Subject: a six-rotor crop-spraying drone for our hire fleet

We hire out farm machinery. Growers keep asking for something that can spray ground too wet or too steep for a tractor. We want a battery-powered, six-rotor spraying drone that carries 10 litres, and we expect to take 2,000 a year.

Our customers are not trained pilots. They will knock it about, fly it in drizzle and put it away wet with chemical on it.

One battery must last a 12-minute flight that starts with a full load and lands empty, spraying at up to 3.5 bar. Use the pack that our depots already charge: 44.4 V, 16 Ah, 4.25 kg, 120 by 84 mm in plan and 200 mm high. It has guide rails on all four sides, a retaining pocket near its foot and a lead from its lid. One person must be able to refill the drone and change the battery within a minute, without tools. There must also be a way to cut all power by hand.

It will work from a platform 2.2 m square, propeller tips included. For the road, one person must pack it without tools or loose parts into a space 1.1 by 0.9 m and 0.75 m high. With its battery in and no liquid, it may weigh 20 kg at most. It has to survive a landing at twice its full weight, all on one side of its undercarriage.

Price matters, but so does coming back from hire in one piece: we are after a middle-priced machine, neither the cheapest nor a showpiece.

It will be built by a maker of farm equipment in metal and plastics. They have no composites shop, and their assembly staff work with hand tools and simple presses.

## Design

**What a full tank asks of the rotors**

1. *Load cases.* I budget 16.3 kg with battery, so take-off is 26.3 kg, or 258 N. Each rotor hovers at 258/6 = 43 N. I size each arm for 120 N, nearly three times that, for gusts and hard manoeuvres. A landing at twice full weight on one side is 516 N, or 258 N per leg.

2. *636 mm propellers.* Six discs of 0.318 m radius sweep 1.91 m², and need about 1.9 kW ideally. At roughly half overall efficiency that is 3.75 kW full, and half of that empty. A 12-minute flight then uses 2.8 kW × 0.2 h = 562 Wh of the pack's 710. With 500 mm propellers the power rises by 636/500, and the flight takes the whole pack. With 760 mm ones and 50 mm between discs, a regular hexagon spans about 2.4 m, too much for the platform.

3. *Direct drive.* At 3,900 rpm, 500 W at the shaft is 1.2 N m. The motor gives 1.5 N m rated and 3 N m peak, so peak thrust is about 43 × 3/1.2 = 107 N, 2.5 times the weight in total. A gearbox would add wear and grease for torque that isn't needed. A 10 mm shaft runs in a 6900 and a 6800 bearing, and the lower one takes the thrust.

**Arms that pass each other**

4. *Three arm levels.* The side arms measure 535 mm from fold to rotor, but their pivots are only 322 mm apart fore and aft. Folded beside the body at one level, they collide. Folded down, they hit the ground from 475 mm. So the front side arms lie at 425 mm, nose and tail at 450 and the rear side arms at 475. The side tubes then cross with 20 mm between them. Arms that come off would leave loose parts.

5. *Shorter nose and tail.* They stand 640 mm from the centre, the side motors 730. The 90 mm saved cuts the bending at their hinges from 58 to 48 N m. Neighbouring discs still clear by 53 mm, and the tips span 1.90 by 1.92 m.

6. *Aluminium tubes, 30 × 1 mm.* At the knuckle's mouth 120 N × 466 mm = 56 N m, over a section modulus of 639 mm³: 88 MPa, against about 240 at yield for 6061-T6. Bought carbon tubes of 30 × 1.5 mm would save only about 0.1 kg in all, and can crack in a knock without showing it.

7. *A screwed sleeve locks each fold.* With a side latch 20 mm from the pivot, 0.1 mm of wear lets the rotor move 2.7 mm. A sleeve on an M36 × 2 thread instead wedges on a 6° cone and takes up its own wear. Six turns free it, and it stays on the arm. Disc springs press on the pivot's bush, so a free arm stays where it is put. The 8 mm pin stands 13 mm off the arm's axis, which leaves the middle open for the cables.

**Tank and battery in a minute**

8. *Both drop in from above.* Refilling a fixed tank by hose costs time, and a battery under the tank would sit under its drips. The tank stands in the middle (y = 6 mm), so the balance hardly shifts as it empties. The pack stands in the tail. Alone it would pull the empty aircraft's balance back 4.25 × 135/16.3 = 35 mm; the electronics in the nose offset part of that.

9. *Self-closing coupling.* The tank's shoulders rest on the front deck, and its sump hangs through the frame. A plug under the sump enters a socket, guided by a funnel that catches it up to 30 mm off centre. A sprung plunger retains the tank, another the pack. The pack's rails run on ribs with 0.3 mm of play.

10. *One plug isolates everything.* Full hover draws 3,750/44.4 = 84 A through a 180 A anti-spark socket on the rear deck. The radio disarms the motors.

**A body that joins six hinges and drains**

11. *One moulded frame with bolted decks.* Two flat plates on spacers would leave the wiring open to spray. A glass-filled nylon tray with 3.2 mm walls forms the wells, hinge seats and cable lanes. Decks of 2 mm aluminium close it, and four M4 bolts per hinge clamp deck (at the nose, the electronics tray), root and floor together. I don't try to seal the bays: 16 drains empty them, and a 12 mm coaming surrounds the distribution board.

12. *Tubular undercarriage.* Four 18 × 1.5 mm legs splay 13° to two skids. At the socket's mouth 258 N acts 83 mm off line: 21.5 N m over 296 mm³ is 73 MPa. If the leg also bore the whole overhang of its foot, the offset would be 148 mm and the stress 129 MPa, about half of yield. Lower down, the upper bar's bolt holes leave 202 mm³ fore and aft: 258 N × 115 mm makes 147 MPa there, and the splay adds 11, so 158 in all. A skid loaded at its tip sees 258 N × 100 mm, or 87 MPa.

13. *Spray gear between the legs.* Four angle bars tie the legs and carry two lances, the pump and its controller. Emptying 10 litres in 12 minutes takes 0.83 l/min. For 3.5 bar at the nozzles the pump must make 4.3, as I allow 0.1 for the hoses and 0.7 for the drip stops; a 3.5 bar pump would fall short by that 0.8. This one gives 5 l/min open and reaches 6 bar. Even if its flow falls evenly in between, 5 × (1 − 4.3/6) = 1.4 l/min are left. Suction hose is 8 mm, delivery 6 mm.

**Making 2,000 a year**

- Frame, covers, sleeves, blades, leg sockets and tees: injection moulded, with draft on their walls. Nylon carries load; ASA covers stand sunlight.
- Hinge, motor and hub castings: 12,000 a year of each justifies die casting. Only fits, true faces and threads are machined.
- Decks, tail plate, tray, stirrup and pump bracket: laser-cut sheet, bent where needed, so changes need no new tool.
- Tank: blown HDPE, for chemical resistance and a one-piece hollow with its handle.
- Tubes and angle bars: sawn and jig-drilled. Pod clamps: sawn from an extrusion.
- Bought: stators, magnet rings, bearings, controllers, flight electronics, pump, coupling, lances, latches, plugs, hoses and fasteners.

**Cables, assembly and service**

1. Bolt leg sockets and stirrup under the frame; add legs, skids and the rear lower bar.
2. Set the bracket against that bar, slide in the front lower bar from the side and bolt them together. Fit coupling, pump, upper bars, lances and hoses.
3. Screw the distribution board to its hatch, and the hatch under the frame. It comes out the same way for service.
4. Pin each knuckle between its root halves and seat the six hinges.
5. Plug in the harnesses from above, lay them in the open lanes and pass them through the knuckles. Screw the tail plate under the rear deck, then close the decks and bolt through.
6. Add sleeves and tubes. Each harness snakes in its tube, to give slack for folding and for drawing out the pod's plug.
7. Build the pods on the bench, plug them in, set them upright with the clocking screw and clamp them.
8. Fit latches, electronics and covers, then tank and battery, and the propellers last.

**Check against the brief**

- 10 litres: met by estimate, about 5 litres in the sump and 6 above; measure the first tanks.
- 12 minutes, full to empty: 79 % of the pack by calculation; to be tested. Hovering full throughout would flatten it in 11.4 minutes.
- 3.5 bar: met at the nozzles by calculation, with 1.4 l/min from the pump at 4.3 bar where 0.83 are needed; pressure and flow at the nozzles to be tested.
- Given battery: met in size, 120 × 84 mm in a well of 123 × 87. The depots must confirm where its rails and pocket lie, which plug it has, and that it can give 84 A steadily and 310 A for 3 s.
- Refill and battery change in a minute: no tools needed; time to be tested.
- Power cut by hand: not met while the rotors turn. Pulling the plug does it, but only once the radio has stopped them, since the plug lies between them. There is no separate stop button. A contactor behind the socket must cut off the pack, worked by a guarded hand-held button with its own radio link; its rating, where it fits among the leads, and what it does if that link drops in flight, have to be worked out.
- 2.2 m platform: met, 1.92 m.
- Packed size: met, about 0.94 × 0.76 m and 0.64 m high, without tools or loose parts.
- 20 kg: met on the 16.3 kg budget; to be weighed.
- Hard landing: the tubes hold, at 158 MPa against 240; nylon sockets, tees and frame floor to be worked out for wet nylon, then tested.
- Untrained pilots: not shown. The sensors for holding position are aboard; automatic landing and return on a low battery have to be specified and tried with growers.
- Knocks: not shown; arms, blades and covers need drop and impact tests.
- Wet use and chemicals: to be tested.
- Middle price: not costed; suppliers' quotes are needed before release.
- The maker's limits: met but for two kinds of joint. There are no carbon-fibre parts, and assembly needs hand tools and presses, but the tank's outlet is spin-welded, and the board's sockets and the harnesses' plugs are soldered. All are left to suppliers.

Weak spots, of which the second isn't cured and the last is still open: the tail's root lies 25 mm below the rear deck, with a plate and spacers between. I estimate that with the deck alone it would tilt 1.5° at full thrust and put about 150 MPa in the deck, against about 190 at yield for 5052-H32. A margin of 1.27 is too thin for an arm that keeps the machine up; I want 1.5. So a 2 mm plate lies under the deck. The root's bolts and four more, 17 mm ahead of them, make it bend with the deck. Deck and nylon floor share the load by stiffness, as 70 GPa × 2³ to 5 GPa × 3³, or 560 to 135, and the plate adds another 560. The deck's part falls from 81 to 45 %, its stress to about 83 MPa and the tilt to 0.8°, which makes the margin 2.3. That joint is tested first. The frame's raised seats under the rear side hinges come next, with an estimated 40 MPa in the nylon and far more in one corner. They need thicker walls and a rounder corner, worked out for wet nylon, at some cost in weight. Both nozzles sit 48 mm from the centreline, so the width sprayed depends on fan angle and flying height. The buyer must say what width growers need; the lances may have to move outward.

**No flight before the stop and the arm seats are right**

The model that follows has neither the stop button nor the stronger seats yet. Both hold up its release, and test flights too.

design.py (build123d, millimetres) builds the pieces and their assembly, and ends with product, the parts list, where each made piece names the folder of its shop programs. Its other words: bodies: what moves as one, the first standing still; joins: how the copies of a body hold; joints: a tree, each at 0 in the pose drawn; stops: copies that meet at the end of a range; cables: drawn only; order: each copy with the way it comes from, and how far; show: about six seconds of the product at work; carries: the load of its use; yearly: how many are made in a year; spec: the ratings, loads, sizes and flows of such a product; drives: what moves each axis; tools: tool points with their payload; balances: it walks, flies, swims or balances; tolerances: datums, sizes and fits that matter, by piece. Part 1 of 4:

FILE: design.py
"""Six-rotor crop sprayer with drop-in tank and battery. x to its right, y to its nose, z up."""
import math
from collections import namedtuple
from functools import cache

from build123d import *


DRAFT, SHUT_OFF = 0.6, 3  # on walls, and where a mould's halves meet through an opening
CLEAR_M3, CLEAR_M4 = 3.4, 4.5
LARGE_WASHER = (12, 4.3, 1)
DRILL_POINT = 0.3  # of a drill's diameter

# ---- Arms: the rear side arms stand a step higher and the front ones a step lower, so that they cross when folded
LEVEL, STEP = 450, 25
SIDE_X, SIDE_Y, END_Y, SWEEP = 632, 365, 640, 21
SIDE_REACH, END_REACH = 522, 384  # from the hinge's face to the motor
Arm = namedtuple("Arm", "name x y z heading reach fold spin blades")  # fold, spin: 1 is anticlockwise from above
ARMS = [Arm("tail", 0, -END_Y, LEVEL, -90, END_REACH, 1, -1, 119),
        Arm("rear right", SIDE_X, -SIDE_Y, LEVEL + STEP, -SWEEP, SIDE_REACH, 1, 1, -31),
        Arm("front right", SIDE_X, SIDE_Y, LEVEL - STEP, SWEEP, SIDE_REACH, -1, -1, -12),
        Arm("nose", 0, END_Y, LEVEL, 90, END_REACH, -1, 1, 120),
        Arm("front left", -SIDE_X, SIDE_Y, LEVEL - STEP, 180 - SWEEP, SIDE_REACH, 1, -1, 13),
        Arm("rear left", -SIDE_X, -SIDE_Y, LEVEL + STEP, 180 + SWEEP, SIDE_REACH, -1, 1, 6)]
TAIL, REAR_RIGHT, FRONT_RIGHT, NOSE, FRONT_LEFT, REAR_LEFT = ARMS
TUBE_D, TUBE_WALL = 30, 1
SLACK_X, SLACK_PITCH, SLACK_SWING, SLACK_BENDS = 100, 26, 13, 9  # each harness snakes in its tube: 50 to spare, of which a fold draws 28 at most

# ---- Hinge: x along the arm from the root's face, y to the side to which it folds
PIVOT, PIN_D, PIN_SEAT, PIN_L, BUSH_D, BUSH_L = (-13, 13), 8, 7.97, 45, 12, 30
DISC_D, DISC_BORE, DISC_T, DISC_FITTED, DISC_FREE = 20, 10.2, 1.1, 1.3, 1.55  # DIN 2093 A 20: 1100 N on each end of the bush brake the fold with 2 N m
DISC_SEAT, DISC_FLOOR = DISC_D + 0.5, BUSH_L / 2 + DISC_FITTED
ROOT_H, CHEEK, ROOT_FLOOR = STEP, 12.5, 16
ROOT_BACK = -54.5
ROOT_PLAN = [(ROOT_BACK, -23), (0, -23), (0, 21), (-9, 33.5), (-20.5, 33.5), (-25, 23), (ROOT_BACK, 23)]
ROOT_SLOT = [(-60, -12), (20, -12), (20, 40), (-10, 40), (-10, 26.5), (-12, 24), (-19.5, 24), (-26, 19.5), (-41, 19.5), (-44, 12), (-60, 12)]
ROOT_POCKET = [(-43.5, -20), (-13.5, -20), (-13.5, -12), (-3, -12), (-3, 20), (-5.5, 23), (-22, 23), (-24, 20), (-43.5, 20), (-43.5, 12), (-51.5, 12),
               (-51.5, -12), (-43.5, -12)]
ROOT_CORE = [(-41.5, -19), (-15.5, -19), (-15.5, -15), (-41.5, -15)]
ROOT_BOLTS = [(-8, -17.5), (-15, 28), (-49, -17.5), (-49, 17.5)]
BARREL_D, BARREL_PITCH, BARREL_START, BARREL_END = 36, 2, 13.2, 56
ROOT_NOSE, NOSE_D, NOSE_TAPER = 12.5, 39.2, 6  # the sleeve wedges itself on this cone
ORING, ORING_GROOVE, ORING_LAND = (33, 2), (14.6, 17.6), 36.3  # its drag keeps the sleeve from turning
KNUCKLE_H, KNUCKLE_BOSS, BOSS_H = CHEEK - 0.25, 20, BUSH_L / 2 - 0.5
CABLE_WAY, CABLE_WAY_Y = (12.5, 18.5), -2.8  # passes an XT60 plug, 15.6 x 8.2
BUNG, BUNG_R, BUNG_T, BUNG_BORE = (26, 28), 2, 8, 8
KNUCKLE_PLAN = [(-13, -11.95), (15, -11.95), (15, 10.05), (-0.5, 10.05), (-5, 13.8), (-20, 13.8), (-20, -10)]
TUBE_START, SEAT_FLOOR, TUBE_SEAT = 20.5, 20, TUBE_D + 0.1
CROSS_BOLT, BOLT_FLAT, BOLT_FACE, CLOSE_M4 = 49.5, 17.5, 9, 4.1  # it lies level, where the lift does not strain the tube
SLEEVE_D, SLEEVE_X, SLEEVE_L, SLEEVE_THREAD, SLEEVE_RIBS, SLEEVE_TRAVEL, FOLD = 43.6, 2, 32, 16.5, 18, 12, 90

# ---- Motor pod: origin on the tube's axis under the motor, x outward
TUBE_END, CLAMP_X, CLAMP_D, SLIT, CLAMP_LEAD = 4, (-38, 28), 36, 2, 0.8
CLOCK_X, CLOCK_PAD = -16, 20  # a screw through the clamp into the tube sets the rotor upright, and the pod at its reach
FLANGE_W, FLANGE_Z, LUG_W, LUG_Z = 56, (14, 18), 14, -26.5
CLAMP_SCREWS, CLAMP_SCREW_Z, LENS_SCREWS = (-28, -4), -22, [(4, -22), (-4, -22)]
CABLE_HOLE_X, CABLE_HOLE_D, ARM_PLUG_X, ARM_PLUG_Z = 16, 18, (-34, -2), -2  # the controller's plug passes the hole
POD_SCREWS = [(x, y) for x in (-26, 18) for y in (-23, 23)]
POD_HALF = [(-66, -25), (-40, -25), (-24, -33), (20, -33), (34, -18)]
POD_PLAN = POD_HALF + [(x, -y) for x, y in reversed(POD_HALF)]
HOUSING_Z, HOUSING_WALL, LID_TOP, RIB_TOP, FIN_TOP = (FLANGE_Z[1], 32), 2, 35, 39.5, 41
PHASE_CIRCLE, PHASE_HOLE_D, ESC_BOARD, MOTOR_LEAD = 23, 6, (26, 27.6), 3.5  # 12 AWG
PHASE_HOLES = [(PHASE_CIRCLE * math.cos(math.radians(a)), PHASE_CIRCLE * math.sin(math.radians(a))) for a in (150, 180, 210)]
SHAFT_D, SHAFT_Z, SHAFT_HEAD, SHAFT_DRILL, SHAFT_TAP = 10, (36.8, 69), (14, 1.5), 14, 9
LOW_BEARING, TOP_BEARING = (22, 6, 37), (19, 5, 54)  # 6900 and 6800: outside, width, height
BEARING_SEATS = (21.99, 18.99)  # the middle of M7
STATOR_D, STATOR_BORE, STATOR_Z, POST_D, POST_BORE, POST_TOP = 62, 28, (44, 59), 27.96, 17, 60.5
BELL_D, BELL_Z, YOKE_BORE, YOKE_Z, BELL_PILOT, BELL_VENTS = 72, (63.7, 66), 69, (41, 61), 18, 12
HUB_SCREWS = [(x, y) for x in (-6, 6) for y in (-14, 14)]
HUB_W, HUB_FLANGE, HUB_TOP, BLADE_PIVOT, BLADE_T, WASHER_T, PLATE_T = 20, (40, 3), 74.8, 31, 8, 0.5, 2.5
PIVOT_HOLE, PLATE_HOLE, BLADE_BUSH, BLADE_EYE, BLADE_BOSS = 5.3, 8, (8, 5.1), 8.25, 17
WAVE_D, WAVE_BORE, WAVE_T, WAVE_FITTED, WAVE_FREE = 14, 8.2, 0.15, 0.6, 1.08  # under the blade, so that thrust doesn't work it
BLADE_Z = HUB_TOP + WAVE_FITTED + WASHER_T + BLADE_T / 2
PLATE_Z = BLADE_Z + BLADE_T / 2 + WASHER_T
HUB_POST, POST_T, POST_GAP, HUB_COLLAR, BLADE_FOLD = 31, 5, 0.4, 23.5, (-93, 93)
# from the pivot, leading edge, chord, pitch angle, thickness, thickness at the edges
BLADE_ROWS = [(12, 15, 30, 0, 4.5, 4.5), (17, 15.1, 30.5, 3, 4.4, 3.8), (25, 15.2, 33, 13, 4.3, 2.2), (37, 15.5, 39, 19, 4.1, 1.3),
              (53, 16, 46, 22, 4, 1), (76, 17, 49, 17, 3.8, 1), (114, 16, 44, 13, 3.4, 1), (168, 13, 36, 10, 2.9, 1), (220, 10, 28, 8, 2.4, 1),
              (258, 7.5, 21, 7, 2, 1), (278, 5, 16, 6, 1.7, 1), (287, 3, 12, 6, 1.4, 1)]
LENS_D, LENS_L, LENS_WALL, LAMP_BOARD_D, BOARD_T, LAMP_SOCKET = 36, 17, 2, 32.4, 1.6, 8.5
LENS_SLOT = 0.8  # the lens's screws follow the lugs inward as the clamp closes on its tube

# ---- Frame and decks
FRAME_WALL, FLOOR, DECK_T = 3.2, 3, 2
FRAME_FILLET, BAY_R, RIB_FILLET, RIB_T = 1.5, 2.5, 0.8, 2.2  # at the walls' feet, in upright corners, at the ribs' roots
SEAT_FILLET, SEAT_RIB, SEAT_RIB_T = 1, -38, 2.4  # on and under the hinges' seats, clear of the roots and their washers
SEAT_BRACE = 49.5  # the raised seats reach forward to the bend of the side wall and brace it
FRONT_FLOOR, REAR_FLOOR, REAR_RIM = LEVEL - 2 * STEP, LEVEL - STEP, LEVEL + 2 * STEP
FRAME_X, FRAME_END, END_EAR, REAR_BAY, FRONT_BAY, REAR_BEVEL = 127, 258, 38.5, -90, 59, 16
EAR = [(-30, -28), (2, -28), (2, 28), (-8, 38.5), (-27, 38.5)]  # in the hinge's coordinates, like the next three
SEAT = [(-62, -28), *EAR[1:], (SEAT_RIB, SEAT_BRACE), (-62, 28)]
ROOT_ROOM = [(-55.3, -23.6), (20, -23.6), (20, 95), (-23, 95), (-23, 34), (-26.5, 23.6), (-55.3, 23.6)]
COVER_EAR = [(-42, -24), (-30, -29.5), (8, -27), (8, 27), (-8, 40), (-42, 42)]
NOSE_SEAT = [(-46, 193), (46, 193), (46, 270), (-46, 270)]
NOSE_CORES = [[(42.5, 196.5), (42.5, 220.8)], [(35, 223.2), (35, 255)]]
TANK_Y, TANK_WELL, BATTERY_Y, BATTERY_WELL = 6, (172, 104), -135, (123, 87)
GUIDES, GUIDE_W, GUIDE_PLAY, GUIDE_LEAD = (50, 32.5), 3, 0.3, 8  # ribs in the battery's well, on which the pack's rails run
KEEL_T, KEEL_Z, KEEL_END, GUSSET = 4.4, FRONT_FLOOR - FLOOR, -150, [(REAR_BAY, 478), (-58, LEVEL)]
LATCH_Z, LATCH_BOSS, LATCH_D, LATCH_PITCH, LATCH_L, LATCH_PIN, LATCH_TRAVEL = 408, 19, 12, 1.5, 20, 6, 6  # index plungers on the left
LATCHES = {"tank": (-TANK_WELL[0] / 2 - 0.3, TANK_Y), "battery": (-BATTERY_WELL[0] / 2 - 0.3, BATTERY_Y)}
DRAIN_D, DAM_H, COAMING_H, COAMING_T = 5, 4, 12, 2.5  # what gets into the bays runs out below, and not to the board
REAR_DRAINS = [(s * x, y) for s in (-1, 1) for x, y in ((102, 48), (70, -58), (52, -80), (74, -160), (47, -191))]
FRONT_DRAINS = [(s * x, y) for s in (-1, 1) for x, y in ((76, 68), (94, 125), (62, 190))]
DECK_SCREWS = [(x, y) for x in (-119.5, 119.5) for y in (-81, -64, 55)]
BOARD_Y, BOARD_SIZE, BOARD_Z = 124, (124, 80), FRONT_FLOOR + 5
MAIN_BOARD_T, MAIN_BOARD_R = 2, 4
BOARD_SCREWS = [(x, y) for x in (-57, 57) for y in (-35, 35)]
HATCH, HATCH_T, HATCH_WINDOW, HATCH_Z = (140, 106), 2.5, (127, 83), FRONT_FLOOR - FLOOR
HATCH_SCREWS = [(x, BOARD_Y + y) for x in (-45, 45) for y in (-47, 47)]
WEB_Y, WEB_INSIDE = (-92, -44.5), (63, 83.3)  # webs join the two wells, and carry the lift of the tail to the side beams
DECK_BOSS = 9
LANE_END = (71, 123.5)  # between the gussets, where the decks overlap
TAIL_FLANGE, LANE_FLANGE = STEP - 1, 2 * STEP - DECK_T - 0.5  # how far the rear deck's flanges reach down
TAIL_PLATE_HALF, TAIL_PLATE_BOLTS = [(34, -254), (34, -220), (62, -206), (62, -183)], [(x, -190) for x in (-54, -18, 18, 54)]
COVER_SCREWS = [(s * x, y) for s in (-1, 1) for x, y in ((76, -195), (117, -104))]
CANOPY_SCREWS = [(s * x, y) for s in (-1, 1) for x, y in ((119.5, 104), (100, 209))]
TRAY_HALF, TRAY_Z, TRAY_SCREWS, NOSE_GAP = [(39, 150), (39, 204), (23.5, 212), (23.5, 231), (34, 236), (34, 256)], LEVEL + STEP, [(-33, 160), (33, 160)], 49
MAST_AT, MAST_H, MAST_SCREWS = (58, 201), 56, (-11, 11)  # lifts the satellite antenna out of the tank's shadow
MAST_BOLTS = [(MAST_AT[0] + x, MAST_AT[1]) for x in MAST_SCREWS]
CLINCH_M3, CLINCH_M4, GROMMET_AT, GROMMET_D, ANTENNA_AT = 4.2, 5.4, (80, 110), 12.5, (114, 129)
SOCKET_AT, SOCKET_SCREWS, SOCKET_BODY, SOCKET_POLES = (-81, -122), (-25.5, 25.5), (18, 36), (-9, 9)
STIRRUP_T, STIRRUP_W, STIRRUP_FLANGE, PAD_D, PAD_T = 1.5, 84, 20, 10, 3
PADS = [(x, BATTERY_Y + y) for x in (-36, 36) for y in (-34, 34)]
STIRRUP_BOLTS = [(x, BATTERY_Y + y) for x in (-32, 32) for y in (-56, 56)]

# ---- Places on the distribution board: the battery's terminals, an XT60 socket and a signal socket for each arm, two fused XT30 outlets, the flight controller's loom
TERMINALS, TERMINAL_W, TERMINAL_H = {"plus": (-50, 3), "minus": (-50, -19)}, 16, 13.5
PRESS_ROWS, PRESS_PITCH, PRESS_PIN, PRESS_HOLE, XT60_HOLE = 6, 2.54, 1.12, 1.5, 4.5
LUG_T, LUG_PALM, LUG_TUBE, LUG_REACH, MAIN_LEAD = 2, 13, 7.5, 23.5, 8.5  # 16 mm2 lugs on 6 AWG
MOTOR_SOCKETS = {REAR_LEFT: (-28, -28, -90), TAIL: (2, -28, -90), REAR_RIGHT: (32, -28, -90),  # x, y, and the heading of the leads
                 FRONT_LEFT: (-34, 24, 180), NOSE: (2, 28, 90), FRONT_RIGHT: (38, 24, 0)}
XT60, XT60_H, PLUG_H, XT60_PITCH, XT30_PITCH, SIGNAL_IN = (15.6, 8.2), 8, 31, 7.2, 5, 11
PUMP_SOCKET, PUMP_SIGNAL, MODULE_SOCKET, LOOM_SOCKET = (52, -14), (38, 0), (52, 14), (-8, 0)

# ---- Covers
COVER_WALL, COVER_Z, COVER_TOP, HUMP_TOP, COVER_LEAN = 2.2, REAR_RIM + DECK_T, 520, 534, 20
COVER_FILLET = COVER_WALL / 2  # in the inside corners of both covers
COVER_HALF = [(42, -235), (58, -220), (108, -195), (130, -122), (130, -88)]
COVER_NOTCH = [(70, -180.5), (98, -145), (109, -88), (109, -50)]
HUMP_HALF = [(36, -234), (60, -212), (52, -170)]
CANOPY_Z, CANOPY_LEAN = LEVEL + DECK_T, 3
CANOPY_HALF = [(113, 90), (112, 140), (92, 224), (42, 230)]
CANOPY_RIBS = [(112.7, 104, CANOPY_Z, 476), (106, 163, CANOPY_Z + 8, 484)]
CANOPY_NOTCH = [(122, 68), (64, 143)]
CANOPY_ROOF, CANOPY_SLOPE, CANOPY_BEVEL = (80, 573), 19, 35  # y and z at the rear; degrees to the nose and to the sides

# ---- Tank and battery
TANK_WALL, TANK_R, TANK_BLEND, TANK_DRAFT = 2.5, 13, 2, 1.2
TANK_SEAT = CANOPY_Z - (TANK_WELL[0] / 2 + 2) * math.tan(math.radians(TANK_DRAFT))  # its shoulders rest on the edges of the deck
TANK_SIDE = [(-85, 476), (-56, TANK_SEAT), (34, TANK_SEAT), (140, 522), (140, 574), (41, 606), (-62, 606), (-85, 590)]  # y, z
TANK_PLAN = [(108, -95), (130, -68), (130, 52), (54, 150)]
TANK_FRONT = [(140, 440), (140, 588), (40, 612)]  # x, z
SUMP_SIDE = [(-44, 118), (56, 118), (56, 480), (-44, 480)]
SUMP_FRONT = [(24, 122), (83, 140), (85, 480)]
HANDLE, HANDLE_D = [(-57, 592), (-54, 629), (11, 629), (16, 592)], 26
FINGER_ROOM = (-20.5, 611, 18, 20)  # a trough under the handle: y, z, its radius in the middle and beside the tank
FILLER_AT, FILLER_TILT, FILLER_D, FILLER_PITCH, FILLER_THREAD = (0, 85, 618), 18, 85, 6, -14
BEAD_H, BEAD_CREST, BEAD_FLANK = 1.8, 1.6, 15  # the threads of neck and cap overlap by 1.4
OUTLET_D, OUTLET_Z, OUTLET_BORE, PLUG_D, PLUG_TIP = 32, 104, 20, 14, 68
CAP_D, CAP_BORE, CAP_SKIRT, CAP_WALL, GASKET_T, GASKET_SQUEEZED, VENT_AT = 94, 89.4, 20, 2.5, 3, 2.5, (26, 12)
CAP_THREAD, CAP_RELIEF, BEAD_START = FILLER_THREAD - BEAD_CREST - 0.4, GASKET_SQUEEZED + BEAD_H - 1.5 * FILLER_PITCH, 45
GASKET_D, CAP_ROOF = (CAP_BORE + 0.5, FILLER_D - 9), GASKET_SQUEEZED + 0.8
BATTERY, BATTERY_Z, BATTERY_CAP, BATTERY_FOOT, BATTERY_STEP, RAIL_W = (120, 84, 200), 394, 36, 16, 1.5, 6

# ---- Landing gear and spray gear
LEG_D, LEG_WALL, LEG_SPLAY, LEG_TURN = 18, 1.5, 13, 17
LEG_TOP = (104, 89, FRONT_FLOOR - FLOOR)
LEG_RUN = (math.tan(math.radians(LEG_SPLAY)) * math.cos(math.radians(LEG_TURN)), math.tan(math.radians(LEG_SPLAY)) * math.sin(math.radians(LEG_TURN)))
GEAR_LEAN = math.degrees(math.atan(LEG_RUN[1]))
TEE_LEAN = math.degrees(math.asin(math.sin(math.radians(LEG_SPLAY)) * math.sin(math.radians(LEG_TURN))))
LEGS = [(1, -1), (-1, -1), (1, 1), (-1, 1)]
SOCKET_D, SOCKET_L, SOCKET_FLANGE, SOCKET_CIRCLE, LEG_STOP, SOCKET_CLAMP = 25, 48, 4, 19, 7, (16.5, -39)
TEE_D, TEE_L, TEE_H, TEE_STOP, TEE_BOLT, TEE_FLAT, TEE_GAP = 24.5, 48, 48, 10, 32, 13, 0.6
FOOT_D, FOOT_L, FOOT_END, SKID_L = 28, 60, 5, 430
SKID_Z = FOOT_D / 2
ANGLE, ANGLE_T, BAR_BOLT, LANCE_HOLE, LANCE_THREAD, BULKHEAD_HOLE = 20, 2, 12, 8.5, 10, 10.5
UPPER_BAR, LOWER_BAR = (230, 304), (176, 350)  # height of the corner, length
LANCE_X, BRACKET_BOLTS, BOX_BOLTS = 48, (-14, 14), (-108, 20)  # along the rear bars, to the aircraft's left
COMPASS, COMPASS_BOLTS = (28, 20, 11), (-20, BOX_BOLTS[1])  # on the front lower bar, far from the heavy leads and the pump
BRACKET_T, BRACKET_W, BRACKET_Z, BRACKET_WING, BRACKET_LIP = 2, 44, 55, (56, 96), (210, 11)
PUMP_AXIS, PUMP_PORTS, PUMP_PORT_Z = (33, -57), (-90, -68), -97
PUMP_BOLTS = [(x, PUMP_AXIS[1] + z) for x in (-44, -8) for z in (-30, 30)]
COUPLING_BOLTS, COUPLING_PORT, COUPLING_TOP, SEAL_Z = (-19, 19), (30, 69), 89, (78, 86)  # the plug seals 4 higher or lower too, as blown tanks differ
FUNNEL_D, FUNNEL_THROAT, FUNNEL_HUB, FUNNEL_THREAD, FUNNEL_PITCH = 72, 18.4, 31, 24, 1.5
FUNNEL_FILLET, FUNNEL_SEAT_R = 1.5, 1  # under its cone, and round its seat on the coupling
FUNNEL_TOP = COUPLING_TOP + 1 + (FUNNEL_D - FUNNEL_THROAT) / 2
HOSE_BORE = {8: 5, 6: 4}  # they bend to R20 and R15
METER_AT, METER_L, TEE_AT, PUSH_IN = (116, 38, 102), 64, (106, 44, 214), 12


# ======================================================================== helpers

def whole(half):
    """An outline from its right half."""
    return [*half, *[(-x, y) for x, y in reversed(half)]]


def rectangle(w, h, x=0, y=0):
    return [(x - w / 2, y - h / 2), (x + w / 2, y - h / 2), (x + w / 2, y + h / 2), (x - w / 2, y + h / 2)]


def anticlockwise(points):
    area = sum(p[0] * q[1] - q[0] * p[1] for p, q in zip(points, [*points[1:], points[0]]))
    return list(points) if area > 0 else list(points)[::-1]


def inset(points, by):
    """The outline with each side moved inward."""
    corners, out = [Vector(*p) for p in anticlockwise(points)], []
    for a, b, c in zip([corners[-1], *corners], corners, [*corners[1:], corners[0]]):
        m, n = (Vector(0, 0, 1).cross(side).normalized() for side in (b - a, c - b))
        out.append(tuple(b + (m + n) * (by / (1 + m.dot(n))))[:2])
    return out


def outline(points, z=0, r=0, by=0):
    """A flat face at height z with corners rounded to r, moved inward all round."""
    corners = [Vector(x, y, z) for x, y in inset(points, by)]
    if not r:
        return Face(Wire.make_polygon(corners))
    arcs = []
    for a, b, c in zip([corners[-1], *corners], corners, [*corners[1:], corners[0]]):
        m, n = (b - a).normalized(), (c - b).normalized()
        turn = math.atan2(m.cross(n).Z, m.dot(n))
        run = (r - math.copysign(1, turn) * by) * math.tan(abs(turn) / 2)
        arcs.append(Edge.make_tangent_arc(b - m * run, m, b + n * run))
    return Face(Wire([e for arc, after in zip(arcs, [*arcs[1:], arcs[0]]) for e in (arc, Edge.make_line(arc @ 1, after @ 0))]))


def prism(points, z0, z1, r=0, draft=DRAFT, mode=Mode.ADD, plane=Plane.XY):
    """Extrudes the outline from z0 to z1. It narrows by the draft on its way, or widens if that is negative."""
    if not draft:
        return extrude(plane * outline(points, z0, r), z1 - z0, dir=plane.z_dir, mode=mode)
    by = abs(z1 - z0) * math.tan(math.radians(draft))
    return loft([plane * outline(points, z0, r), plane * outline(points, z1, r, by)], ruled=True, mode=mode)


def posts(spots, d, z0, z1, draft=DRAFT, mode=Mode.ADD, plane=Plane.XY):
    """Round bosses or cored holes, d across at z0."""
    h = abs(z1 - z0)
    end = d - 2 * h * math.tan(math.radians(draft))
    with Locations(*[Location(plane) * Pos(x, y, (z0 + z1) / 2) * Rot(0 if z1 > z0 else 180, 0, 0) for x, y in spots]):
        return Cone(d / 2, end / 2, h, mode=mode) if draft else Cylinder(d / 2, h, mode=mode)


def holes(spots, d, z0, z1, plane=Plane.XY):
    return posts(spots, d, z0, z1, 0, Mode.SUBTRACT, plane)


def turned(profile, mode=Mode.ADD, plane=Plane.XY):
    """Revolves a profile of (radius, height) about the plane's z axis."""
    face = plane * Face(Wire.make_polygon([(r, 0, z) for r, z in profile]))
    return revolve(face, Axis(plane.origin, plane.z_dir), mode=mode)


def pocket(points, floor, mouth, r, cove, mode=Mode.SUBTRACT):
    """A cored room that widens from its floor to its mouth, with a fillet round the floor."""
    with BuildPart(mode=Mode.PRIVATE) as room:
        prism(points, floor, mouth, r, -DRAFT)
        fillet(at_height(room.edges(), floor), cove)
    add(room.part, mode=mode)


def at_height(edges, z):
    return [e for e in edges if all(abs((e @ u).Z - z) < 0.01 for u in (0, 0.5, 1))]


def sharp_edges(part, inside=True):
    """The edges at which two faces meet in an inside corner, or else in an outside one."""
    sides = {}
    for face in part.faces():
        for edge in face.edges():
            sides.setdefault(edge, []).append((face.normal_at(edge @ 0.5), edge % 0.5))
    return [edge for edge, ((n, along), *other) in sides.items() for m, _ in other if n.get_angle(m) > 2 and (n.cross(m).dot(along) < 0) == inside]


def aim(point, direction):
    return Location(Plane(origin=Vector(point), z_dir=Vector(direction)))


def spot(place, x=0, y=0, z=0):
    return tuple((place * Pos(x, y, z)).position)


def way(place, x=0, y=0, z=1):
    return tuple(Vector(spot(place, x, y, z)) - place.position)


CENTRE = [(0, 0)]
ALONG_X = Plane.YZ  # spots are (y, z)
ALONG_Y = Plane.XZ  # spots are (x, z); heights run toward -y
FLIP, UP, DOWN = Rot(180, 0, 0), (0, 0, 1), (0, 0, -1)


# ======================================================================== places

def pod(arm):
    return Pos(arm.x, arm.y, arm.z) * Rot(0, 0, arm.heading)


def stem(arm):
    return pod(arm) * Pos(-arm.reach, 0, 0)


def hinge(arm):
    """One hinge serves both hands: turned over, it folds the other way."""
    return stem(arm) * (Location() if arm.fold > 0 else FLIP)


def on_hinge(arm, points):
    return [spot(hinge(arm), x, y)[:2] for x, y in points]


def rotor(arm):
    return Pos(arm.x, arm.y, arm.z) * Rot(0, 0, arm.blades)


def blade_places(arm):
    return [rotor(arm) * Rot(0, 0, turn) * Pos(BLADE_PIVOT, 0, 0) for turn in (0, 180)]


def on_board(x, y, heading=0):
    return Pos(x, BOARD_Y + y, BOARD_Z + MAIN_BOARD_T) * Rot(0, 0, heading)


def leg_point(leg, z):
    drop = LEG_TOP[2] - z
    return Vector(leg[0] * (LEG_TOP[0] + LEG_RUN[0] * drop), leg[1] * (LEG_TOP[1] + LEG_RUN[1] * drop), z)


def leg_up(leg):
    return (leg_point(leg, 1) - leg_point(leg, 0)).normalized()


def leg_flange(leg):
    """Under the frame's floor, x the way in which the leg splays."""
    turn = math.degrees(math.atan2(leg[1] * LEG_RUN[1], leg[0] * LEG_RUN[0]))
    return Pos(leg_point(leg, (FRONT_FLOOR if leg[1] > 0 else REAR_FLOOR) - FLOOR)) * Rot(0, 0, turn)


def leg_socket(leg):
    return leg_flange(leg) * Rot(0, -LEG_SPLAY, 0)


def leg_tee(leg):
    return Location(Plane(leg_point(leg, SKID_Z), Vector(0, -leg[1], 0).cross(leg_up(leg)), leg_up(leg)))


def leg_place(leg):
    across = Vector(way(bar(0, leg[1]), 0, 1, 0)).cross(leg_up(leg))
    return Location(Plane(spot(leg_tee(leg), z=TEE_STOP), across, leg_up(leg)))


def bar(z, end=-1):
    """On the legs at that end of the aircraft: x along the bar, y outward, z up the legs."""
    return Rot(0, 0, 0 if end > 0 else 180) * Pos(0, leg_point((1, 1), z).Y, z) * Rot(GEAR_LEAN, 0, 0) * Pos(0, LEG_D / 2, 0)


def bar_bolt(z, rise):
    """Where a bar's bolt meets the axis of the front right leg."""
    return leg_point((1, 1), z + rise * math.cos(math.radians(GEAR_LEAN)))


GEAR, FRONT_BAR = bar(LOWER_BAR[0]), bar(LOWER_BAR[0], 1)
FILLER = Pos(FILLER_AT) * Rot(-FILLER_TILT, 0, 0)
SOCKET_BOLTS = [(SOCKET_CIRCLE * math.cos(math.radians(a)), SOCKET_CIRCLE * math.sin(math.radians(a))) for a in (-60, 60, 180)]
BAR_BOLTS = [(UPPER_BAR[0], BAR_BOLT), (LOWER_BAR[0], -BAR_BOLT)]
REAR_HALF = [(END_EAR, -FRAME_END), (END_EAR, -226), *on_hinge(REAR_RIGHT, EAR), (FRAME_X, -118)]
FRONT_HALF = [(x, -y) for x, y in reversed(REAR_HALF)]
FRAME_PLAN = whole(REAR_HALF + FRONT_HALF)
WELLS = [(TANK_WELL, TANK_Y, KEEL_Z, LEVEL), (BATTERY_WELL, BATTERY_Y, REAR_FLOOR - FLOOR, REAR_RIM)]


# ======================================================================== frame and decks

def rear_bevels(wall=0):
    """The underside is bevelled between the tail's seat and the side arms'."""
    a, b = Vector(REAR_HALF[1]), Vector(REAR_HALF[2])
    rise = REAR_BEVEL + wall * math.sqrt(2)
    with BuildPart() as bevels:
        side = Plane(a + Vector(0, 0, REAR_FLOOR - FLOOR), Vector(0, 0, 1).cross(b - a), b - a)
        prism([(rise, 0), (0, rise), (-50, rise), (-50, 0)], -30, 130, draft=0, plane=side)
        prism(rectangle(200, 200, END_EAR + 100 - wall, -200), LEVEL, REAR_FLOOR - FLOOR, 0, -DRAFT, Mode.INTERSECT)
        mirror(about=Plane.YZ)
    return bevels.part


@cache
def upper_bay():
    """The hollow of the frame from the level of the nose and tail arms down to the rear floor."""
    with BuildPart() as bay:
        prism(inset(FRAME_PLAN, FRAME_WALL), LEVEL, REAR_FLOOR, BAY_R)
        with BuildPart(mode=Mode.SUBTRACT):
            for arm in (REAR_RIGHT, REAR_LEFT):
                prism(on_hinge(arm, SEAT), LEVEL, REAR_FLOOR, 2, -DRAFT)
            for x, y in DECK_SCREWS:  # bosses, joined to the side walls over their whole width
                prism(rectangle(2 * DECK_BOSS, DECK_BOSS, x + math.copysign(DECK_BOSS / 2, x), y), REAR_FLOOR, LEVEL, DECK_BOSS / 2 - 0.2)
        fillet([e for e in sharp_edges(bay.part, False) if REAR_FLOOR + 1 < e.center().Z < LEVEL - 1], BAY_R)
        add(rear_bevels(FRAME_WALL), mode=Mode.SUBTRACT)
        fillet(at_height(bay.edges(), REAR_FLOOR), FRAME_FILLET)
    return bay.part


@cache
def front_bay():
    """The deeper room round the board's coaming."""
    with BuildPart() as bay:
        prism(inset(FRAME_PLAN, FRAME_WALL), LEVEL, FRONT_FLOOR, BAY_R)
        prism(rectangle(400, 400, 0, FRONT_BAY + FRAME_WALL - 200), FRONT_FLOOR, LEVEL, mode=Mode.SUBTRACT)
        prism(NOSE_SEAT, FRONT_FLOOR, LEVEL, 3, mode=Mode.SUBTRACT)
        prism(inset(rectangle(*HATCH_WINDOW, 0, BOARD_Y), -COAMING_T), FRONT_FLOOR, FRONT_FLOOR + COAMING_H, MAIN_BOARD_R + COAMING_T, mode=Mode.SUBTRACT)
        posts(HATCH_SCREWS, 7.8, FRONT_FLOOR, FRONT_FLOOR + COAMING_H, mode=Mode.SUBTRACT)
        fillet([e for e in sharp_edges(bay.part, False) if FRONT_FLOOR + 1 < e.center().Z < LEVEL - 1], BAY_R)
        fillet(at_height(bay.edges(), FRONT_FLOOR), FRAME_FILLET)
    return bay.part


@cache
def root_rooms():
    with BuildPart() as rooms:
        for arm in ARMS:
            with BuildPart() as room:
                prism(on_hinge(arm, ROOT_ROOM), arm.z - ROOT_H, REAR_RIM + 5, 0, -SHUT_OFF)
                fillet(at_height(room.edges(), arm.z - ROOT_H), SEAT_FILLET)
    return rooms.part


def floor_holes():
    """Spots, diameter, and the height of the floor that they pass."""
    return [*[(on_hinge(arm, ROOT_BOLTS), CLEAR_M4, arm.z - ROOT_H) for arm in ARMS],
            *[([spot(leg_flange(leg), x, y)[:2] for x, y in SOCKET_BOLTS], CLEAR_M4, FRONT_FLOOR if leg[1] > 0 else REAR_FLOOR) for leg in LEGS],
            (STIRRUP_BOLTS, CLEAR_M4, REAR_FLOOR), ([GROMMET_AT], GROMMET_D, FRONT_FLOOR), ([ANTENNA_AT], 6.5, FRONT_FLOOR),
            (REAR_DRAINS, DRAIN_D, REAR_FLOOR), (FRONT_DRAINS, DRAIN_D, FRONT_FLOOR)]


def well_wall(well):
    """Half the width of a well's outside, and the y of its rear and its front."""
    (w, d), y, _, _ = well
    return w / 2 + KEEL_T, y - d / 2 - FRAME_WALL, y + d / 2 + FRAME_WALL


def frame_girders():
    """The walls of both wells, with the webs and gussets that bridge the step between the two decks. They are cored out in the frame."""
    (tank_x, _, front), (battery_x, rear, battery_front) = map(well_wall, WELLS)
    under, top = REAR_FLOOR - FLOOR, GUSSET[0][1]
    half = [(battery_x, WEB_Y[0]), (tank_x, WEB_Y[1]), (tank_x, front)]
    with BuildPart() as girders:
        prism(whole([(battery_x, rear), *half]), under, top, 3 + FRAME_WALL)
        prism([*GUSSET, (front + 1, LEVEL), (front + 1, top)], -FRAME_X, FRAME_X, 0, 0, Mode.SUBTRACT, ALONG_X)
        prism(whole([(battery_x, rear), (battery_x, battery_front)]), under, REAR_RIM, 3 + FRAME_WALL)
    return girders.part


def under_rooms():
    """The rooms under the rear floor, beside the keels and between them."""
    (tank_x, tank_rear, _), (battery_x, _, _) = map(well_wall, WELLS)
    under, keel_x, aft, out = REAR_FLOOR - FLOOR, BATTERY_WELL[0] / 2 + 0.2, -FRAME_END - 10, 200
    with BuildPart() as rooms:
        for s in (1, -1):
            side = [(battery_x, aft), (battery_x, WEB_Y[0]), (tank_x, WEB_Y[1]), (tank_x, FRONT_BAY - 0.3), (out, FRONT_BAY - 0.3), (out, aft)]
            pocket([(s * x, y) for x, y in side], under, KEEL_Z, BAY_R, FRAME_FILLET, Mode.ADD)
        pocket(whole([(keel_x, aft), (keel_x, WEB_Y[0] + 1.5), (WEB_INSIDE[1], tank_rear)]), under, KEEL_Z, BAY_R, FRAME_FILLET, Mode.ADD)
        prism(rectangle(*BATTERY_WELL, 0, BATTERY_Y), under, KEEL_Z, 3, -DRAFT)
        prism([(aft, under), (KEEL_END, under), (WEB_Y[0] - 10, KEEL_Z), (aft, KEEL_Z)], -FRAME_X, FRAME_X, draft=0, plane=ALONG_X)
    return rooms.part


def floor_rib(x0, x1, y, h):
    """A rib across the rear floor, rounded at its roots and its crest."""
    half = [(2 * RIB_T, REAR_FLOOR - 2), (2 * RIB_T, REAR_FLOOR), (RIB_T / 2, REAR_FLOOR), (RIB_T / 2 - h * math.tan(math.radians(DRAFT)), REAR_FLOOR + h)]
    prism([(y + a, z) for a, z in whole(half)], x0, x1, RIB_FILLET, 0, plane=ALONG_X)


def battery_well():
    """The room in the well, between its guides."""
    (x, y), under = GUIDES, REAR_FLOOR - FLOOR
    way_in, well = inset(rectangle(*BATTERY[:2], 0, BATTERY_Y), -GUIDE_PLAY), rectangle(*BATTERY_WELL, 0, BATTERY_Y)
    with BuildPart() as room:
        prism(well, under, REAR_RIM, 3, -DRAFT)
        for s in (1, -1):
            prism(rectangle(GUIDE_W, BATTERY_WELL[1] + 4, s * x, BATTERY_Y), under, REAR_RIM, 0, 0.5, Mode.SUBTRACT)
            prism(rectangle(BATTERY_WELL[0] + 4, GUIDE_W, 0, BATTERY_Y + s * y), under, REAR_RIM, 0, 0.5, Mode.SUBTRACT)
        fillet([e for e in sharp_edges(room.part, False) if under + 1 < e.center().Z < REAR_RIM - 1], RIB_FILLET)
        with BuildPart():
            prism(way_in, under, REAR_RIM, 0, -0.5)
            prism(way_in, REAR_RIM - GUIDE_LEAD, REAR_RIM, 0, -20)
            prism(well, under, REAR_RIM, 3, -DRAFT, Mode.INTERSECT)
    return room.part


def latch_boss(x, y):
    """Hangs under the rear floor on a filleted foot."""
    under, foot = REAR_FLOOR - FLOOR, 2 * LATCH_BOSS
    with BuildPart() as boss:
        posts([(y, LATCH_Z)], LATCH_BOSS, x + 1, x - LATCH_L - 1, 0, plane=ALONG_X)
        prism(rectangle(LATCH_L + 2, LATCH_BOSS, x - LATCH_L / 2, y), LATCH_Z, under, draft=-1)
        prism(rectangle(foot, foot, x - LATCH_L - 0.6 + foot / 2, y), under, KEEL_Z, mode=Mode.INTERSECT)
        prism(rectangle(LATCH_L + 8, LATCH_BOSS + 6, x - LATCH_L / 2, y), under, under + 1, draft=0)
        fillet(at_height(sharp_edges(boss.part), under), FRAME_FILLET)
        prism(rectangle(foot, foot, x - foot / 2, y), under + 1, KEEL_Z, mode=Mode.INTERSECT)
    return boss.part


def latch_cores(mode=Mode.SUBTRACT):
    """The latches' bosses are cored from above."""
    for x, y in LATCHES.values():
        with BuildPart(mode=Mode.PRIVATE) as core:
            prism(rectangle(LATCH_L - 7, LATCH_BOSS - 4, x - LATCH_L / 2 - 1, y), REAR_FLOOR + FRAME_FILLET, LATCH_Z + 5.5, FRAME_FILLET, 1)
            fillet(at_height(core.edges(), LATCH_Z + 5.5), RIB_FILLET)
            holes([(y, LATCH_Z)], LATCH_BOSS - 2.5, x, x - LATCH_L, ALONG_X)
        add(core.part, mode=mode)


@cache
def frame_body():
    upper, under, window = whole([*REAR_HALF, (FRAME_X, -40)]), REAR_FLOOR - FLOOR, rectangle(*HATCH_WINDOW, 0, BOARD_Y)
    (tank_x, tank_rear, _), (_, _, battery_front) = map(well_wall, WELLS)
    with BuildPart() as frame:
        prism(FRAME_PLAN, LEVEL, KEEL_Z, 3)
        add(under_rooms(), mode=Mode.SUBTRACT)
        add(rear_bevels(), mode=Mode.SUBTRACT)
        add(upper_bay(), mode=Mode.SUBTRACT)
        add(frame_girders())
        fillet(at_height(sharp_edges(frame.part), REAR_FLOOR), FRAME_FILLET)
        between_wells = whole(list(zip(WEB_INSIDE, (battery_front, tank_rear))))
        pocket(inset(between_wells, -FLOOR * math.tan(math.radians(DRAFT))), REAR_FLOOR, REAR_RIM, BAY_R, FRAME_FILLET)
        add(front_bay(), mode=Mode.SUBTRACT)
        with BuildPart():  # the wall of the rear bay
            prism(upper, LEVEL, REAR_RIM, 3)
            prism(inset(upper, FRAME_WALL), LEVEL, REAR_RIM, BAY_R, -DRAFT, Mode.SUBTRACT)
            prism([(REAR_BAY - 0.5, REAR_RIM), *GUSSET, (0, LEVEL), (0, REAR_RIM)], -200, 200, 0, 0, Mode.SUBTRACT, ALONG_X)
        for x, y in LATCHES.values():
            add(latch_boss(x, y))
        floor_rib(-76, 76, -68, 7)
        for x, y in DECK_SCREWS[2::3]:  # dams across the cable lanes
            floor_rib(math.copysign(tank_x - 2, x), x, y, DAM_H)
        prism(rectangle(*TANK_WELL, 0, TANK_Y), KEEL_Z, LEVEL, 3, -DRAFT, Mode.SUBTRACT)
        add(battery_well(), mode=Mode.SUBTRACT)
        for arm in (REAR_RIGHT, REAR_LEFT):  # the raised seats are cored from below, with a rib across, and their ears sloped
            with BuildPart(mode=Mode.SUBTRACT) as cores:
                prism(inset(on_hinge(arm, SEAT), FLOOR), LEVEL - FLOOR, under, BAY_R, -DRAFT)
                prism(on_hinge(arm, rectangle(SEAT_RIB_T, 2 * SEAT_BRACE, SEAT_RIB)), LEVEL - FLOOR, under, mode=Mode.SUBTRACT)
                fillet([e for e in sharp_edges(cores.part, False) if e.center().Z > under + 1], SEAT_FILLET)
            prism([(-24, -54), (6, -54), (6, -30)], -45, 45, draft=0, mode=Mode.SUBTRACT, plane=Plane(stem(arm) * Location(ALONG_Y)))
        for half in NOSE_CORES:
            pocket(whole(half), under, KEEL_Z, BAY_R, SEAT_FILLET)
        add(root_rooms(), mode=Mode.SUBTRACT)
        prism(window, FRONT_FLOOR, FRONT_FLOOR + COAMING_H, MAIN_BOARD_R, -DRAFT, Mode.SUBTRACT)
        latch_cores()
        posts(DECK_SCREWS, 3.4, LEVEL, REAR_FLOOR + 3, 0.3, Mode.SUBTRACT)
        prism(window, FRONT_FLOOR, HATCH_Z, MAIN_BOARD_R, 0, Mode.SUBTRACT)
        posts(HATCH_SCREWS, 2.85, HATCH_Z, FRONT_FLOOR + COAMING_H, 0.3, Mode.SUBTRACT)
        for spots, d, floor in floor_holes():
            holes(spots, d, floor, floor - FLOOR)
    return frame.part


@cache
def make_frame():
    with BuildPart() as frame:
        add(frame_body())
        for x, y in LATCHES.values():
            holes([(y, LATCH_Z)], LATCH_D, x + 1, x - LATCH_L, ALONG_X)
            holes([(y, LATCH_Z)], LATCH_BOSS - 2, x - LATCH_L, x - LATCH_L - 1, ALONG_X)
    return frame.part


@cache
def make_board_hatch():
    """Carries the distribution board, which comes out below with it."""
    bosses = [(x, BOARD_Y + y) for x, y in BOARD_SCREWS]
    window = rectangle(*HATCH_WINDOW, 0, BOARD_Y)
    with BuildPart() as hatch:
        prism(rectangle(*HATCH, 0, BOARD_Y), HATCH_Z, HATCH_Z - HATCH_T, 6, 1.5)
        prism(inset(window, 0.3), HATCH_Z, FRONT_FLOOR, MAIN_BOARD_R, 3)  # its rim finds the window and keeps spray out
        prism(inset(window, 1.9), HATCH_Z, FRONT_FLOOR, MAIN_BOARD_R - 1.6, -3, Mode.SUBTRACT)
        posts(bosses, 6.2, HATCH_Z, BOARD_Z)
        posts(bosses, 2.35, BOARD_Z, HATCH_Z, 0.3, Mode.SUBTRACT)
        holes(HATCH_SCREWS, 4.2, HATCH_Z, HATCH_Z - HATCH_T)
        holes([(0, BOARD_Y)], 3, HATCH_Z, HATCH_Z - HATCH_T)  # drain
    return hatch.part


def flange(y, z, x0, x1, depth, outward, t, plane=ALONG_X):
    """A flange bent down from the edge y of a plate whose underside lies at z."""
    with BuildSketch(plane.offset(x0)) as section:
        with Locations((y, z - t)):
            Circle(2 * t)
            Circle(t, mode=Mode.SUBTRACT)
            Rectangle(3 * t, 3 * t, align=(Align.MIN if outward > 0 else Align.MAX, Align.MIN), mode=Mode.INTERSECT)
        with Locations((y + outward * 1.5 * t, z - t)):
            Rectangle(t, depth - t, align=(Align.CENTER, Align.MAX))
    extrude(section.sketch, x1 - x0, dir=plane.z_dir)


@cache
def make_rear_deck():
    tail, front, notch = -FRAME_END, REAR_BAY, BATTERY_WELL[0] / 2 + 1.5
    half = [(END_EAR, tail), (END_EAR, -228), *on_hinge(REAR_RIGHT, COVER_EAR[1:5]), (FRAME_X + 1, -120), (FRAME_X + 1, front), (notch, front), (notch, -180)]
    with BuildPart() as deck:
        prism(whole(half), REAR_RIM, COVER_Z, draft=0)
        fillet([e for e in deck.edges().filter_by(Axis.Z) if e.center().Y > tail + 1], 3)
        flange(tail, REAR_RIM, -END_EAR, END_EAR, TAIL_FLANGE, -1, DECK_T)
        for s in (1, -1):
            flange(front, REAR_RIM, *sorted(s * x for x in LANE_END), LANE_FLANGE, 1, DECK_T)
        holes([p for arm in (TAIL, REAR_RIGHT, REAR_LEFT) for p in on_hinge(arm, ROOT_BOLTS)] + TAIL_PLATE_BOLTS, CLEAR_M4, REAR_RIM, COVER_Z)
        holes(COVER_SCREWS + [(SOCKET_AT[0], SOCKET_AT[1] + y) for y in SOCKET_SCREWS], CLINCH_M3, REAR_RIM, COVER_Z)
        prism(inset(rectangle(*SOCKET_BODY, *SOCKET_AT), -0.5), REAR_RIM, COVER_Z, 2, 0, Mode.SUBTRACT)
    return deck.part


@cache
def make_tail_plate():
    """Lies under the rear deck and shares the bending that the tail's root puts in it."""
    with BuildPart() as plate:
        prism(whole(TAIL_PLATE_HALF), REAR_RIM - DECK_T, REAR_RIM, 3, 0)
        holes(on_hinge(TAIL, ROOT_BOLTS) + TAIL_PLATE_BOLTS, CLEAR_M4, REAR_RIM - DECK_T, REAR_RIM)
    return plate.part


@cache
def make_front_deck():
    (inner, outer), side, toe = LANE_END, TANK_WELL[0] / 2 + 2, GUSSET[1][0]
    half = [(side, TANK_Y + TANK_WELL[1] / 2 + 2), (side, toe + 6), (inner - 3, REAR_BAY - 2), (outer, REAR_BAY - 2), (outer, toe + 1), (FRAME_X, toe + 6), *FRONT_HALF[:6],
            (108, 216), (88, 231), (NOSE_GAP / 2, 231), (NOSE_GAP / 2, 199), (16, 199), (16, 172)]
    with BuildPart() as deck:
        prism(whole(half), LEVEL, CANOPY_Z, 3, 0)
        holes([p for arm in (FRONT_RIGHT, FRONT_LEFT) for p in on_hinge(arm, ROOT_BOLTS)], CLEAR_M4, LEVEL, CANOPY_Z)
        holes(DECK_SCREWS, CLEAR_M4, LEVEL, CANOPY_Z)
        holes(CANOPY_SCREWS + MAST_BOLTS, CLINCH_M3, LEVEL, CANOPY_Z)
        holes(TRAY_SCREWS, CLINCH_M4, LEVEL, CANOPY_Z)
    return deck.part


@cache
def make_tray():
    with BuildPart() as tray:
        prism(whole(TRAY_HALF), TRAY_Z, TRAY_Z + DECK_T, 4, 0)
        holes(on_hinge(NOSE, ROOT_BOLTS) + TRAY_SCREWS, CLEAR_M4, TRAY_Z, TRAY_Z + DECK_T)
        prism(rectangle(29, 9, 0, 196), TRAY_Z, TRAY_Z + DECK_T, 3, 0, Mode.SUBTRACT)  # cable way
    return tray.part


def strip(path, t, x0, x1):
    """Sheet bent along a middle line of (y, z), with an inside radius of one thickness."""
    line = Wire.make_polygon([(x0, y, z) for y, z in path], close=False)
    line = line.fillet_2d(1.5 * t, [v for v in line.vertices() if min(math.dist((v.Y, v.Z), end) for end in (path[0], path[-1])) > 1])
    across = (line % 0).cross(Vector(1, 0, 0))
    sweep(Plane(line @ 0, across, line % 0) * Pos(0, (x1 - x0) / 2 * Plane(line @ 0, across, line % 0).y_dir.X) * Face.make_rect(t, x1 - x0), line)


@cache
def make_stirrup():
    """Carries the battery under its well."""
    y, top, low = BATTERY_WELL[1] / 2 + STIRRUP_T / 2, REAR_FLOOR - FLOOR - STIRRUP_T / 2, BATTERY_Z - PAD_T - STIRRUP_T / 2
    path = [(-y - STIRRUP_FLANGE, top), (-y, top), (-y, low), (y, low), (y, top), (y + STIRRUP_FLANGE, top)]
    with BuildPart() as stirrup:
        strip([(BATTERY_Y + a, b) for a, b in path], STIRRUP_T, -STIRRUP_W / 2, STIRRUP_W / 2)
        holes(STIRRUP_BOLTS, CLEAR_M4, top - 2, top + 2)
        for x in (-19, 19):
            prism(rectangle(26, 60, x, BATTERY_Y), low - 2, low + 2, 5, 0, Mode.SUBTRACT)
    return stirrup.part


def make_battery_pad():
    with BuildPart() as pad:
        posts(CENTRE, PAD_D, 0, -PAD_T, 15)
    return pad.part


def make_latch_body():
    with BuildPart() as body:
        posts(CENTRE, LATCH_D, 0, -LATCH_L, 0)
        chamfer(body.edges().sort_by(Axis.Z)[0], 0.9)
        with BuildSketch():
            RegularPolygon(7, 6, major_radius=False)
        extrude(amount=7)
        holes(CENTRE, LATCH_PIN + 0.06, -LATCH_L, 7)
    return body.part


def make_latch_pin():
    """Sprung inside its body. Pulled and given a quarter turn, it stays out."""
    r, tip = LATCH_PIN / 2, -LATCH_L - LATCH_TRAVEL
    with BuildPart() as pin:
        turned([(0, tip), (r - 0.5, tip), (r, tip + 0.5), (r, 7.3), (7.5, 7.3), (7.5, 16), (12.5, 21), (12.5, 26), (7, 31.3), (0, 31.3)])
        fillet([e for e in pin.edges().filter_by(GeomType.CIRCLE) if e.center().Z > 10], 4)
    return pin.part


# ======================================================================== covers

def cover_body(wall=0):
    """The rear cover's dome; with a wall, the room under it."""
    with BuildPart() as body:
        prism(inset(whole(COVER_HALF[:-1] + [(COVER_HALF[-1][0], -60)]), wall * 1.06), COVER_Z, COVER_TOP - wall, 0, COVER_LEAN)
        prism(inset(whole(HUMP_HALF), wall * 1.03), COVER_Z, HUMP_TOP - wall, 0, 12)
        prism(inset(whole(COVER_NOTCH), -wall), COVER_Z, HUMP_TOP, 4 + wall, -2, Mode.SUBTRACT)
        prism(rectangle(300, 60, 0, COVER_HALF[-1][1] + 30 - wall), COVER_Z, HUMP_TOP, 0, -4, Mode.SUBTRACT)
    return body.part


def cover_room():
    """The room under the rear cover, round the wells of its screws."""
    roof = COVER_TOP - COVER_WALL
    with BuildPart() as well:
        posts(CENTRE, 7 + 2 * COVER_WALL, COVER_Z, roof, -2)
        posts(CENTRE, 16, roof, COVER_TOP, 0)
        fillet(sharp_edges(well.part), RIB_FILLET)
    with BuildPart() as room:
        add(cover_body(COVER_WALL))
        fillet([e for e in sharp_edges(room.part, False) if e.center().Z > COVER_Z + 1], COVER_FILLET)
        with Locations(*COVER_SCREWS):
            add(well.part, mode=Mode.SUBTRACT)
    return room.part

@cache
def make_rear_cover():
    shelf = COVER_Z + COVER_WALL
    with BuildPart() as cover:
        add(cover_body())
        fillet(cover.faces().filter_by(Axis.Z).group_by(Axis.Z)[-1].edges(), 1.5)
        prism(rectangle(2 * END_EAR + 1, 30, 0, -FRAME_END + 13), COVER_Z, shelf, 3, 1.5)
        for arm in (REAR_RIGHT, REAR_LEFT):
            prism(on_hinge(arm, COVER_EAR), COVER_Z, shelf, 3, 10)
        fillet([e for z in (shelf, COVER_TOP) for e in at_height(sharp_edges(cover.part), z) if e.length > COVER_WALL], COVER_FILLET)
        for x in (-35, 35):  # fins on the shelf
            with BuildPart() as fin:
                prism(rectangle(3, 32, x, -242), COVER_Z, COVER_TOP, draft=1)
                prism(rectangle(6, 31.8, x, -242), COVER_Z, shelf, draft=0)
                fillet(at_height(sharp_edges(fin.part), shelf), RIB_FILLET)
                prism([(-260, COVER_Z), (-226, COVER_Z), (-226, COVER_TOP + 2), (-260, shelf + 1)], -50, 50, draft=0, mode=Mode.INTERSECT, plane=ALONG_X)
        add(cover_room(), mode=Mode.SUBTRACT)
        posts(COVER_SCREWS, 7.2, shelf, HUMP_TOP, -2, Mode.SUBTRACT)
        holes(COVER_SCREWS, CLEAR_M3, COVER_Z, shelf)
        posts([p for arm in (TAIL, REAR_RIGHT, REAR_LEFT) for p in on_hinge(arm, ROOT_BOLTS[:2])], 8.4, COVER_Z, shelf + 0.5, -3, Mode.SUBTRACT)
    return cover.part


def canopy_body(wall=0):
    """The canopy's outside; with a wall, the room under it."""
    roof = Pos(0, *CANOPY_ROOF) * Rot(-CANOPY_SLOPE, 0, 0)
    top = CANOPY_ROOF[1] + 5
    with BuildPart() as body:
        prism(inset(whole(CANOPY_HALF), wall), CANOPY_Z, top, 0, CANOPY_LEAN)
        split(bisect_by=Plane(roof).offset(-wall), keep=Keep.BOTTOM)
        for s in (1, -1):
            split(bisect_by=Plane(roof * Pos(s * 92, 0, 0) * Rot(0, 0, s * 10) * Rot(0, s * CANOPY_BEVEL, 0)).offset(-wall), keep=Keep.BOTTOM)
        prism(inset(whole([(CANOPY_NOTCH[0][0], 40), *CANOPY_NOTCH]), -wall), CANOPY_Z, top, 0, -1, Mode.SUBTRACT)
    return body.part


def canopy_room():
    """It stops short in the two rear tips, which would close to a knife's edge."""
    with BuildPart() as room:
        add(canopy_body(COVER_WALL))
        split(bisect_by=Plane(Pos(0, CANOPY_HALF[0][1] + COVER_WALL, CANOPY_Z) * Rot(-91 - CANOPY_LEAN, 0, 0)))
        fillet([e for e in sharp_edges(room.part, False) if e.center().Z > CANOPY_Z + 1], COVER_FILLET)
    return room.part


def canopy_openings():
    """Open from below: the nose hinge, and the bolts of the front side hinges."""
    with BuildPart() as openings:
        prism(rectangle(NOSE_GAP + 3, 30, 0, 232), CANOPY_Z, TRAY_Z + DECK_T + 1, draft=3)
        for s in (1, -1):
            prism([(128, CANOPY_Z), (194, CANOPY_Z), (186, CANOPY_Z + 9), (136, CANOPY_Z + 9)], s * 86, s * 120, draft=0, plane=ALONG_X)
    return openings.part


@cache
def make_canopy():
    with BuildPart() as canopy:
        add(canopy_body())
        fillet([e for e in canopy.edges() if e.center().Z > CANOPY_Z + 1], 2.5)
        for x, y in CANOPY_SCREWS:
            prism(rectangle(18, 11, x - math.copysign(3.5, x), y), CANOPY_Z, CANOPY_Z + COVER_WALL, 3, 1.5)
        fillet(sharp_edges(canopy.part), COVER_FILLET)
        for s in (1, -1):  # pointed ribs on its sides
            for x, y, low, top in CANOPY_RIBS:
                loft([outline(rectangle(4, 7, s * (x + 0.5), y), low), outline(rectangle(1, 1, s * (x - 1.5), y), top)])
        add(canopy_room(), mode=Mode.SUBTRACT)
        add(canopy_openings(), mode=Mode.SUBTRACT)
        holes(CANOPY_SCREWS, CLEAR_M3, CANOPY_Z, CANOPY_Z + COVER_WALL)
    return canopy.part


# ======================================================================== tank

def rounded_block(side, views, wall):
    """A body from its side view, drafted to both sides, and trimmed by other views; its edges are rounded to TANK_R."""
    slope = math.tan(math.radians(TANK_DRAFT))
    with BuildPart() as core:
        Box(400, 400, 1400)
        for points, plane, leans in [(side, ALONG_X, (slope, -slope)), *[(whole(half), plane, (0,)) for half, plane in views]]:
            corners = [Vector(plane.from_local_coords(p)) for p in anticlockwise(points)]
            for a, b in zip(corners, [*corners[1:], corners[0]]):
                for lean in leans:
                    split(bisect_by=Plane(a, z_dir=(b - a).normalized().cross(plane.z_dir) + plane.z_dir * lean).offset(-TANK_R), keep=Keep.BOTTOM)
        offset(amount=TANK_R - wall)
    return core.part


def helical_bead(face, outward, z, turns, place):
    """A moulded thread of the filler's pitch on a face of that radius, which starts at height z. outward: 1 on the neck, -1 in the cap."""
    root, crest, tip = face - outward * 0.6, face + outward * BEAD_H, BEAD_CREST / 2
    half = tip + abs(crest - root) * math.tan(math.radians(BEAD_FLANK))
    section = Face(Wire.make_polygon([(root, 0, z - half), (crest + 0.05, 0, z - tip), (crest, 0, z + tip), (root, 0, z + half)]))
    add(place * Solid.sweep(section, Wire([Edge.make_helix(FILLER_PITCH, FILLER_PITCH * turns, crest, (0, 0, z))]), is_frenet=True))


@cache
def tank_body(wall=0, neck=0):
    """The tank's outside; with a wall, its inside. neck lengthens the filler."""

    def blend():
        fillet(body.edges(Select.NEW), TANK_BLEND + wall)

    with BuildPart() as body:
        add(rounded_block(TANK_SIDE, [(TANK_PLAN, Plane.XY), (TANK_FRONT, ALONG_Y)], wall))
        y, z, waist, wide = FINGER_ROOM
        loft([Face(Wire.make_circle(r + wall, Plane((x, y, z), UP, (1, 0, 0)))) for x, r in ((-150, wide), (0, waist), (150, wide))], mode=Mode.SUBTRACT)
        fillet(body.edges(Select.NEW), 4 - wall)
        add(rounded_block(SUMP_SIDE, [(SUMP_FRONT, ALONG_Y)], wall))
        blend()
        with BuildLine(ALONG_X) as grip:
            FilletPolyline(*HANDLE, radius=18)
        sweep(Plane(grip.line @ 0, z_dir=grip.line % 0) * Face(Wire.make_circle(HANDLE_D / 2 - wall)), grip.line)
        blend()
        posts(CENTRE, FILLER_D - 2 * wall, -40, neck, 0, plane=Plane(FILLER))
        blend()
        posts([(0, TANK_Y)], OUTLET_D - 2 * wall, OUTLET_Z + wall, OUTLET_Z + 36, 0)
        blend()
        fillet(body.edges().sort_by(Axis.Z)[0], 4 - wall)
        floor = LATCHES["tank"][0] + LATCH_TRAVEL + 2  # the latch's pocket
        with BuildPart(mode=Mode.SUBTRACT) as pocket:
            prism(inset(rectangle(20, 12, TANK_Y, LATCH_Z + 2), -wall), floor + wall, floor - 10, 3 + wall, -3, plane=ALONG_X)
            fillet(pocket.faces().sort_by(Axis.X)[-1].edges(), 1.5 + wall)
        if not wall:
            helical_bead(FILLER_D / 2, 1, FILLER_THREAD, 1.75, FILLER * Rot(0, 0, BEAD_START))
    return body.part


@cache
def make_tank():
    with BuildPart() as tank:
        add(tank_body())
        add(tank_body(TANK_WALL, 1), mode=Mode.SUBTRACT)
        holes([(0, TANK_Y)], OUTLET_BORE, OUTLET_Z, OUTLET_Z + 5)
    return tank.part
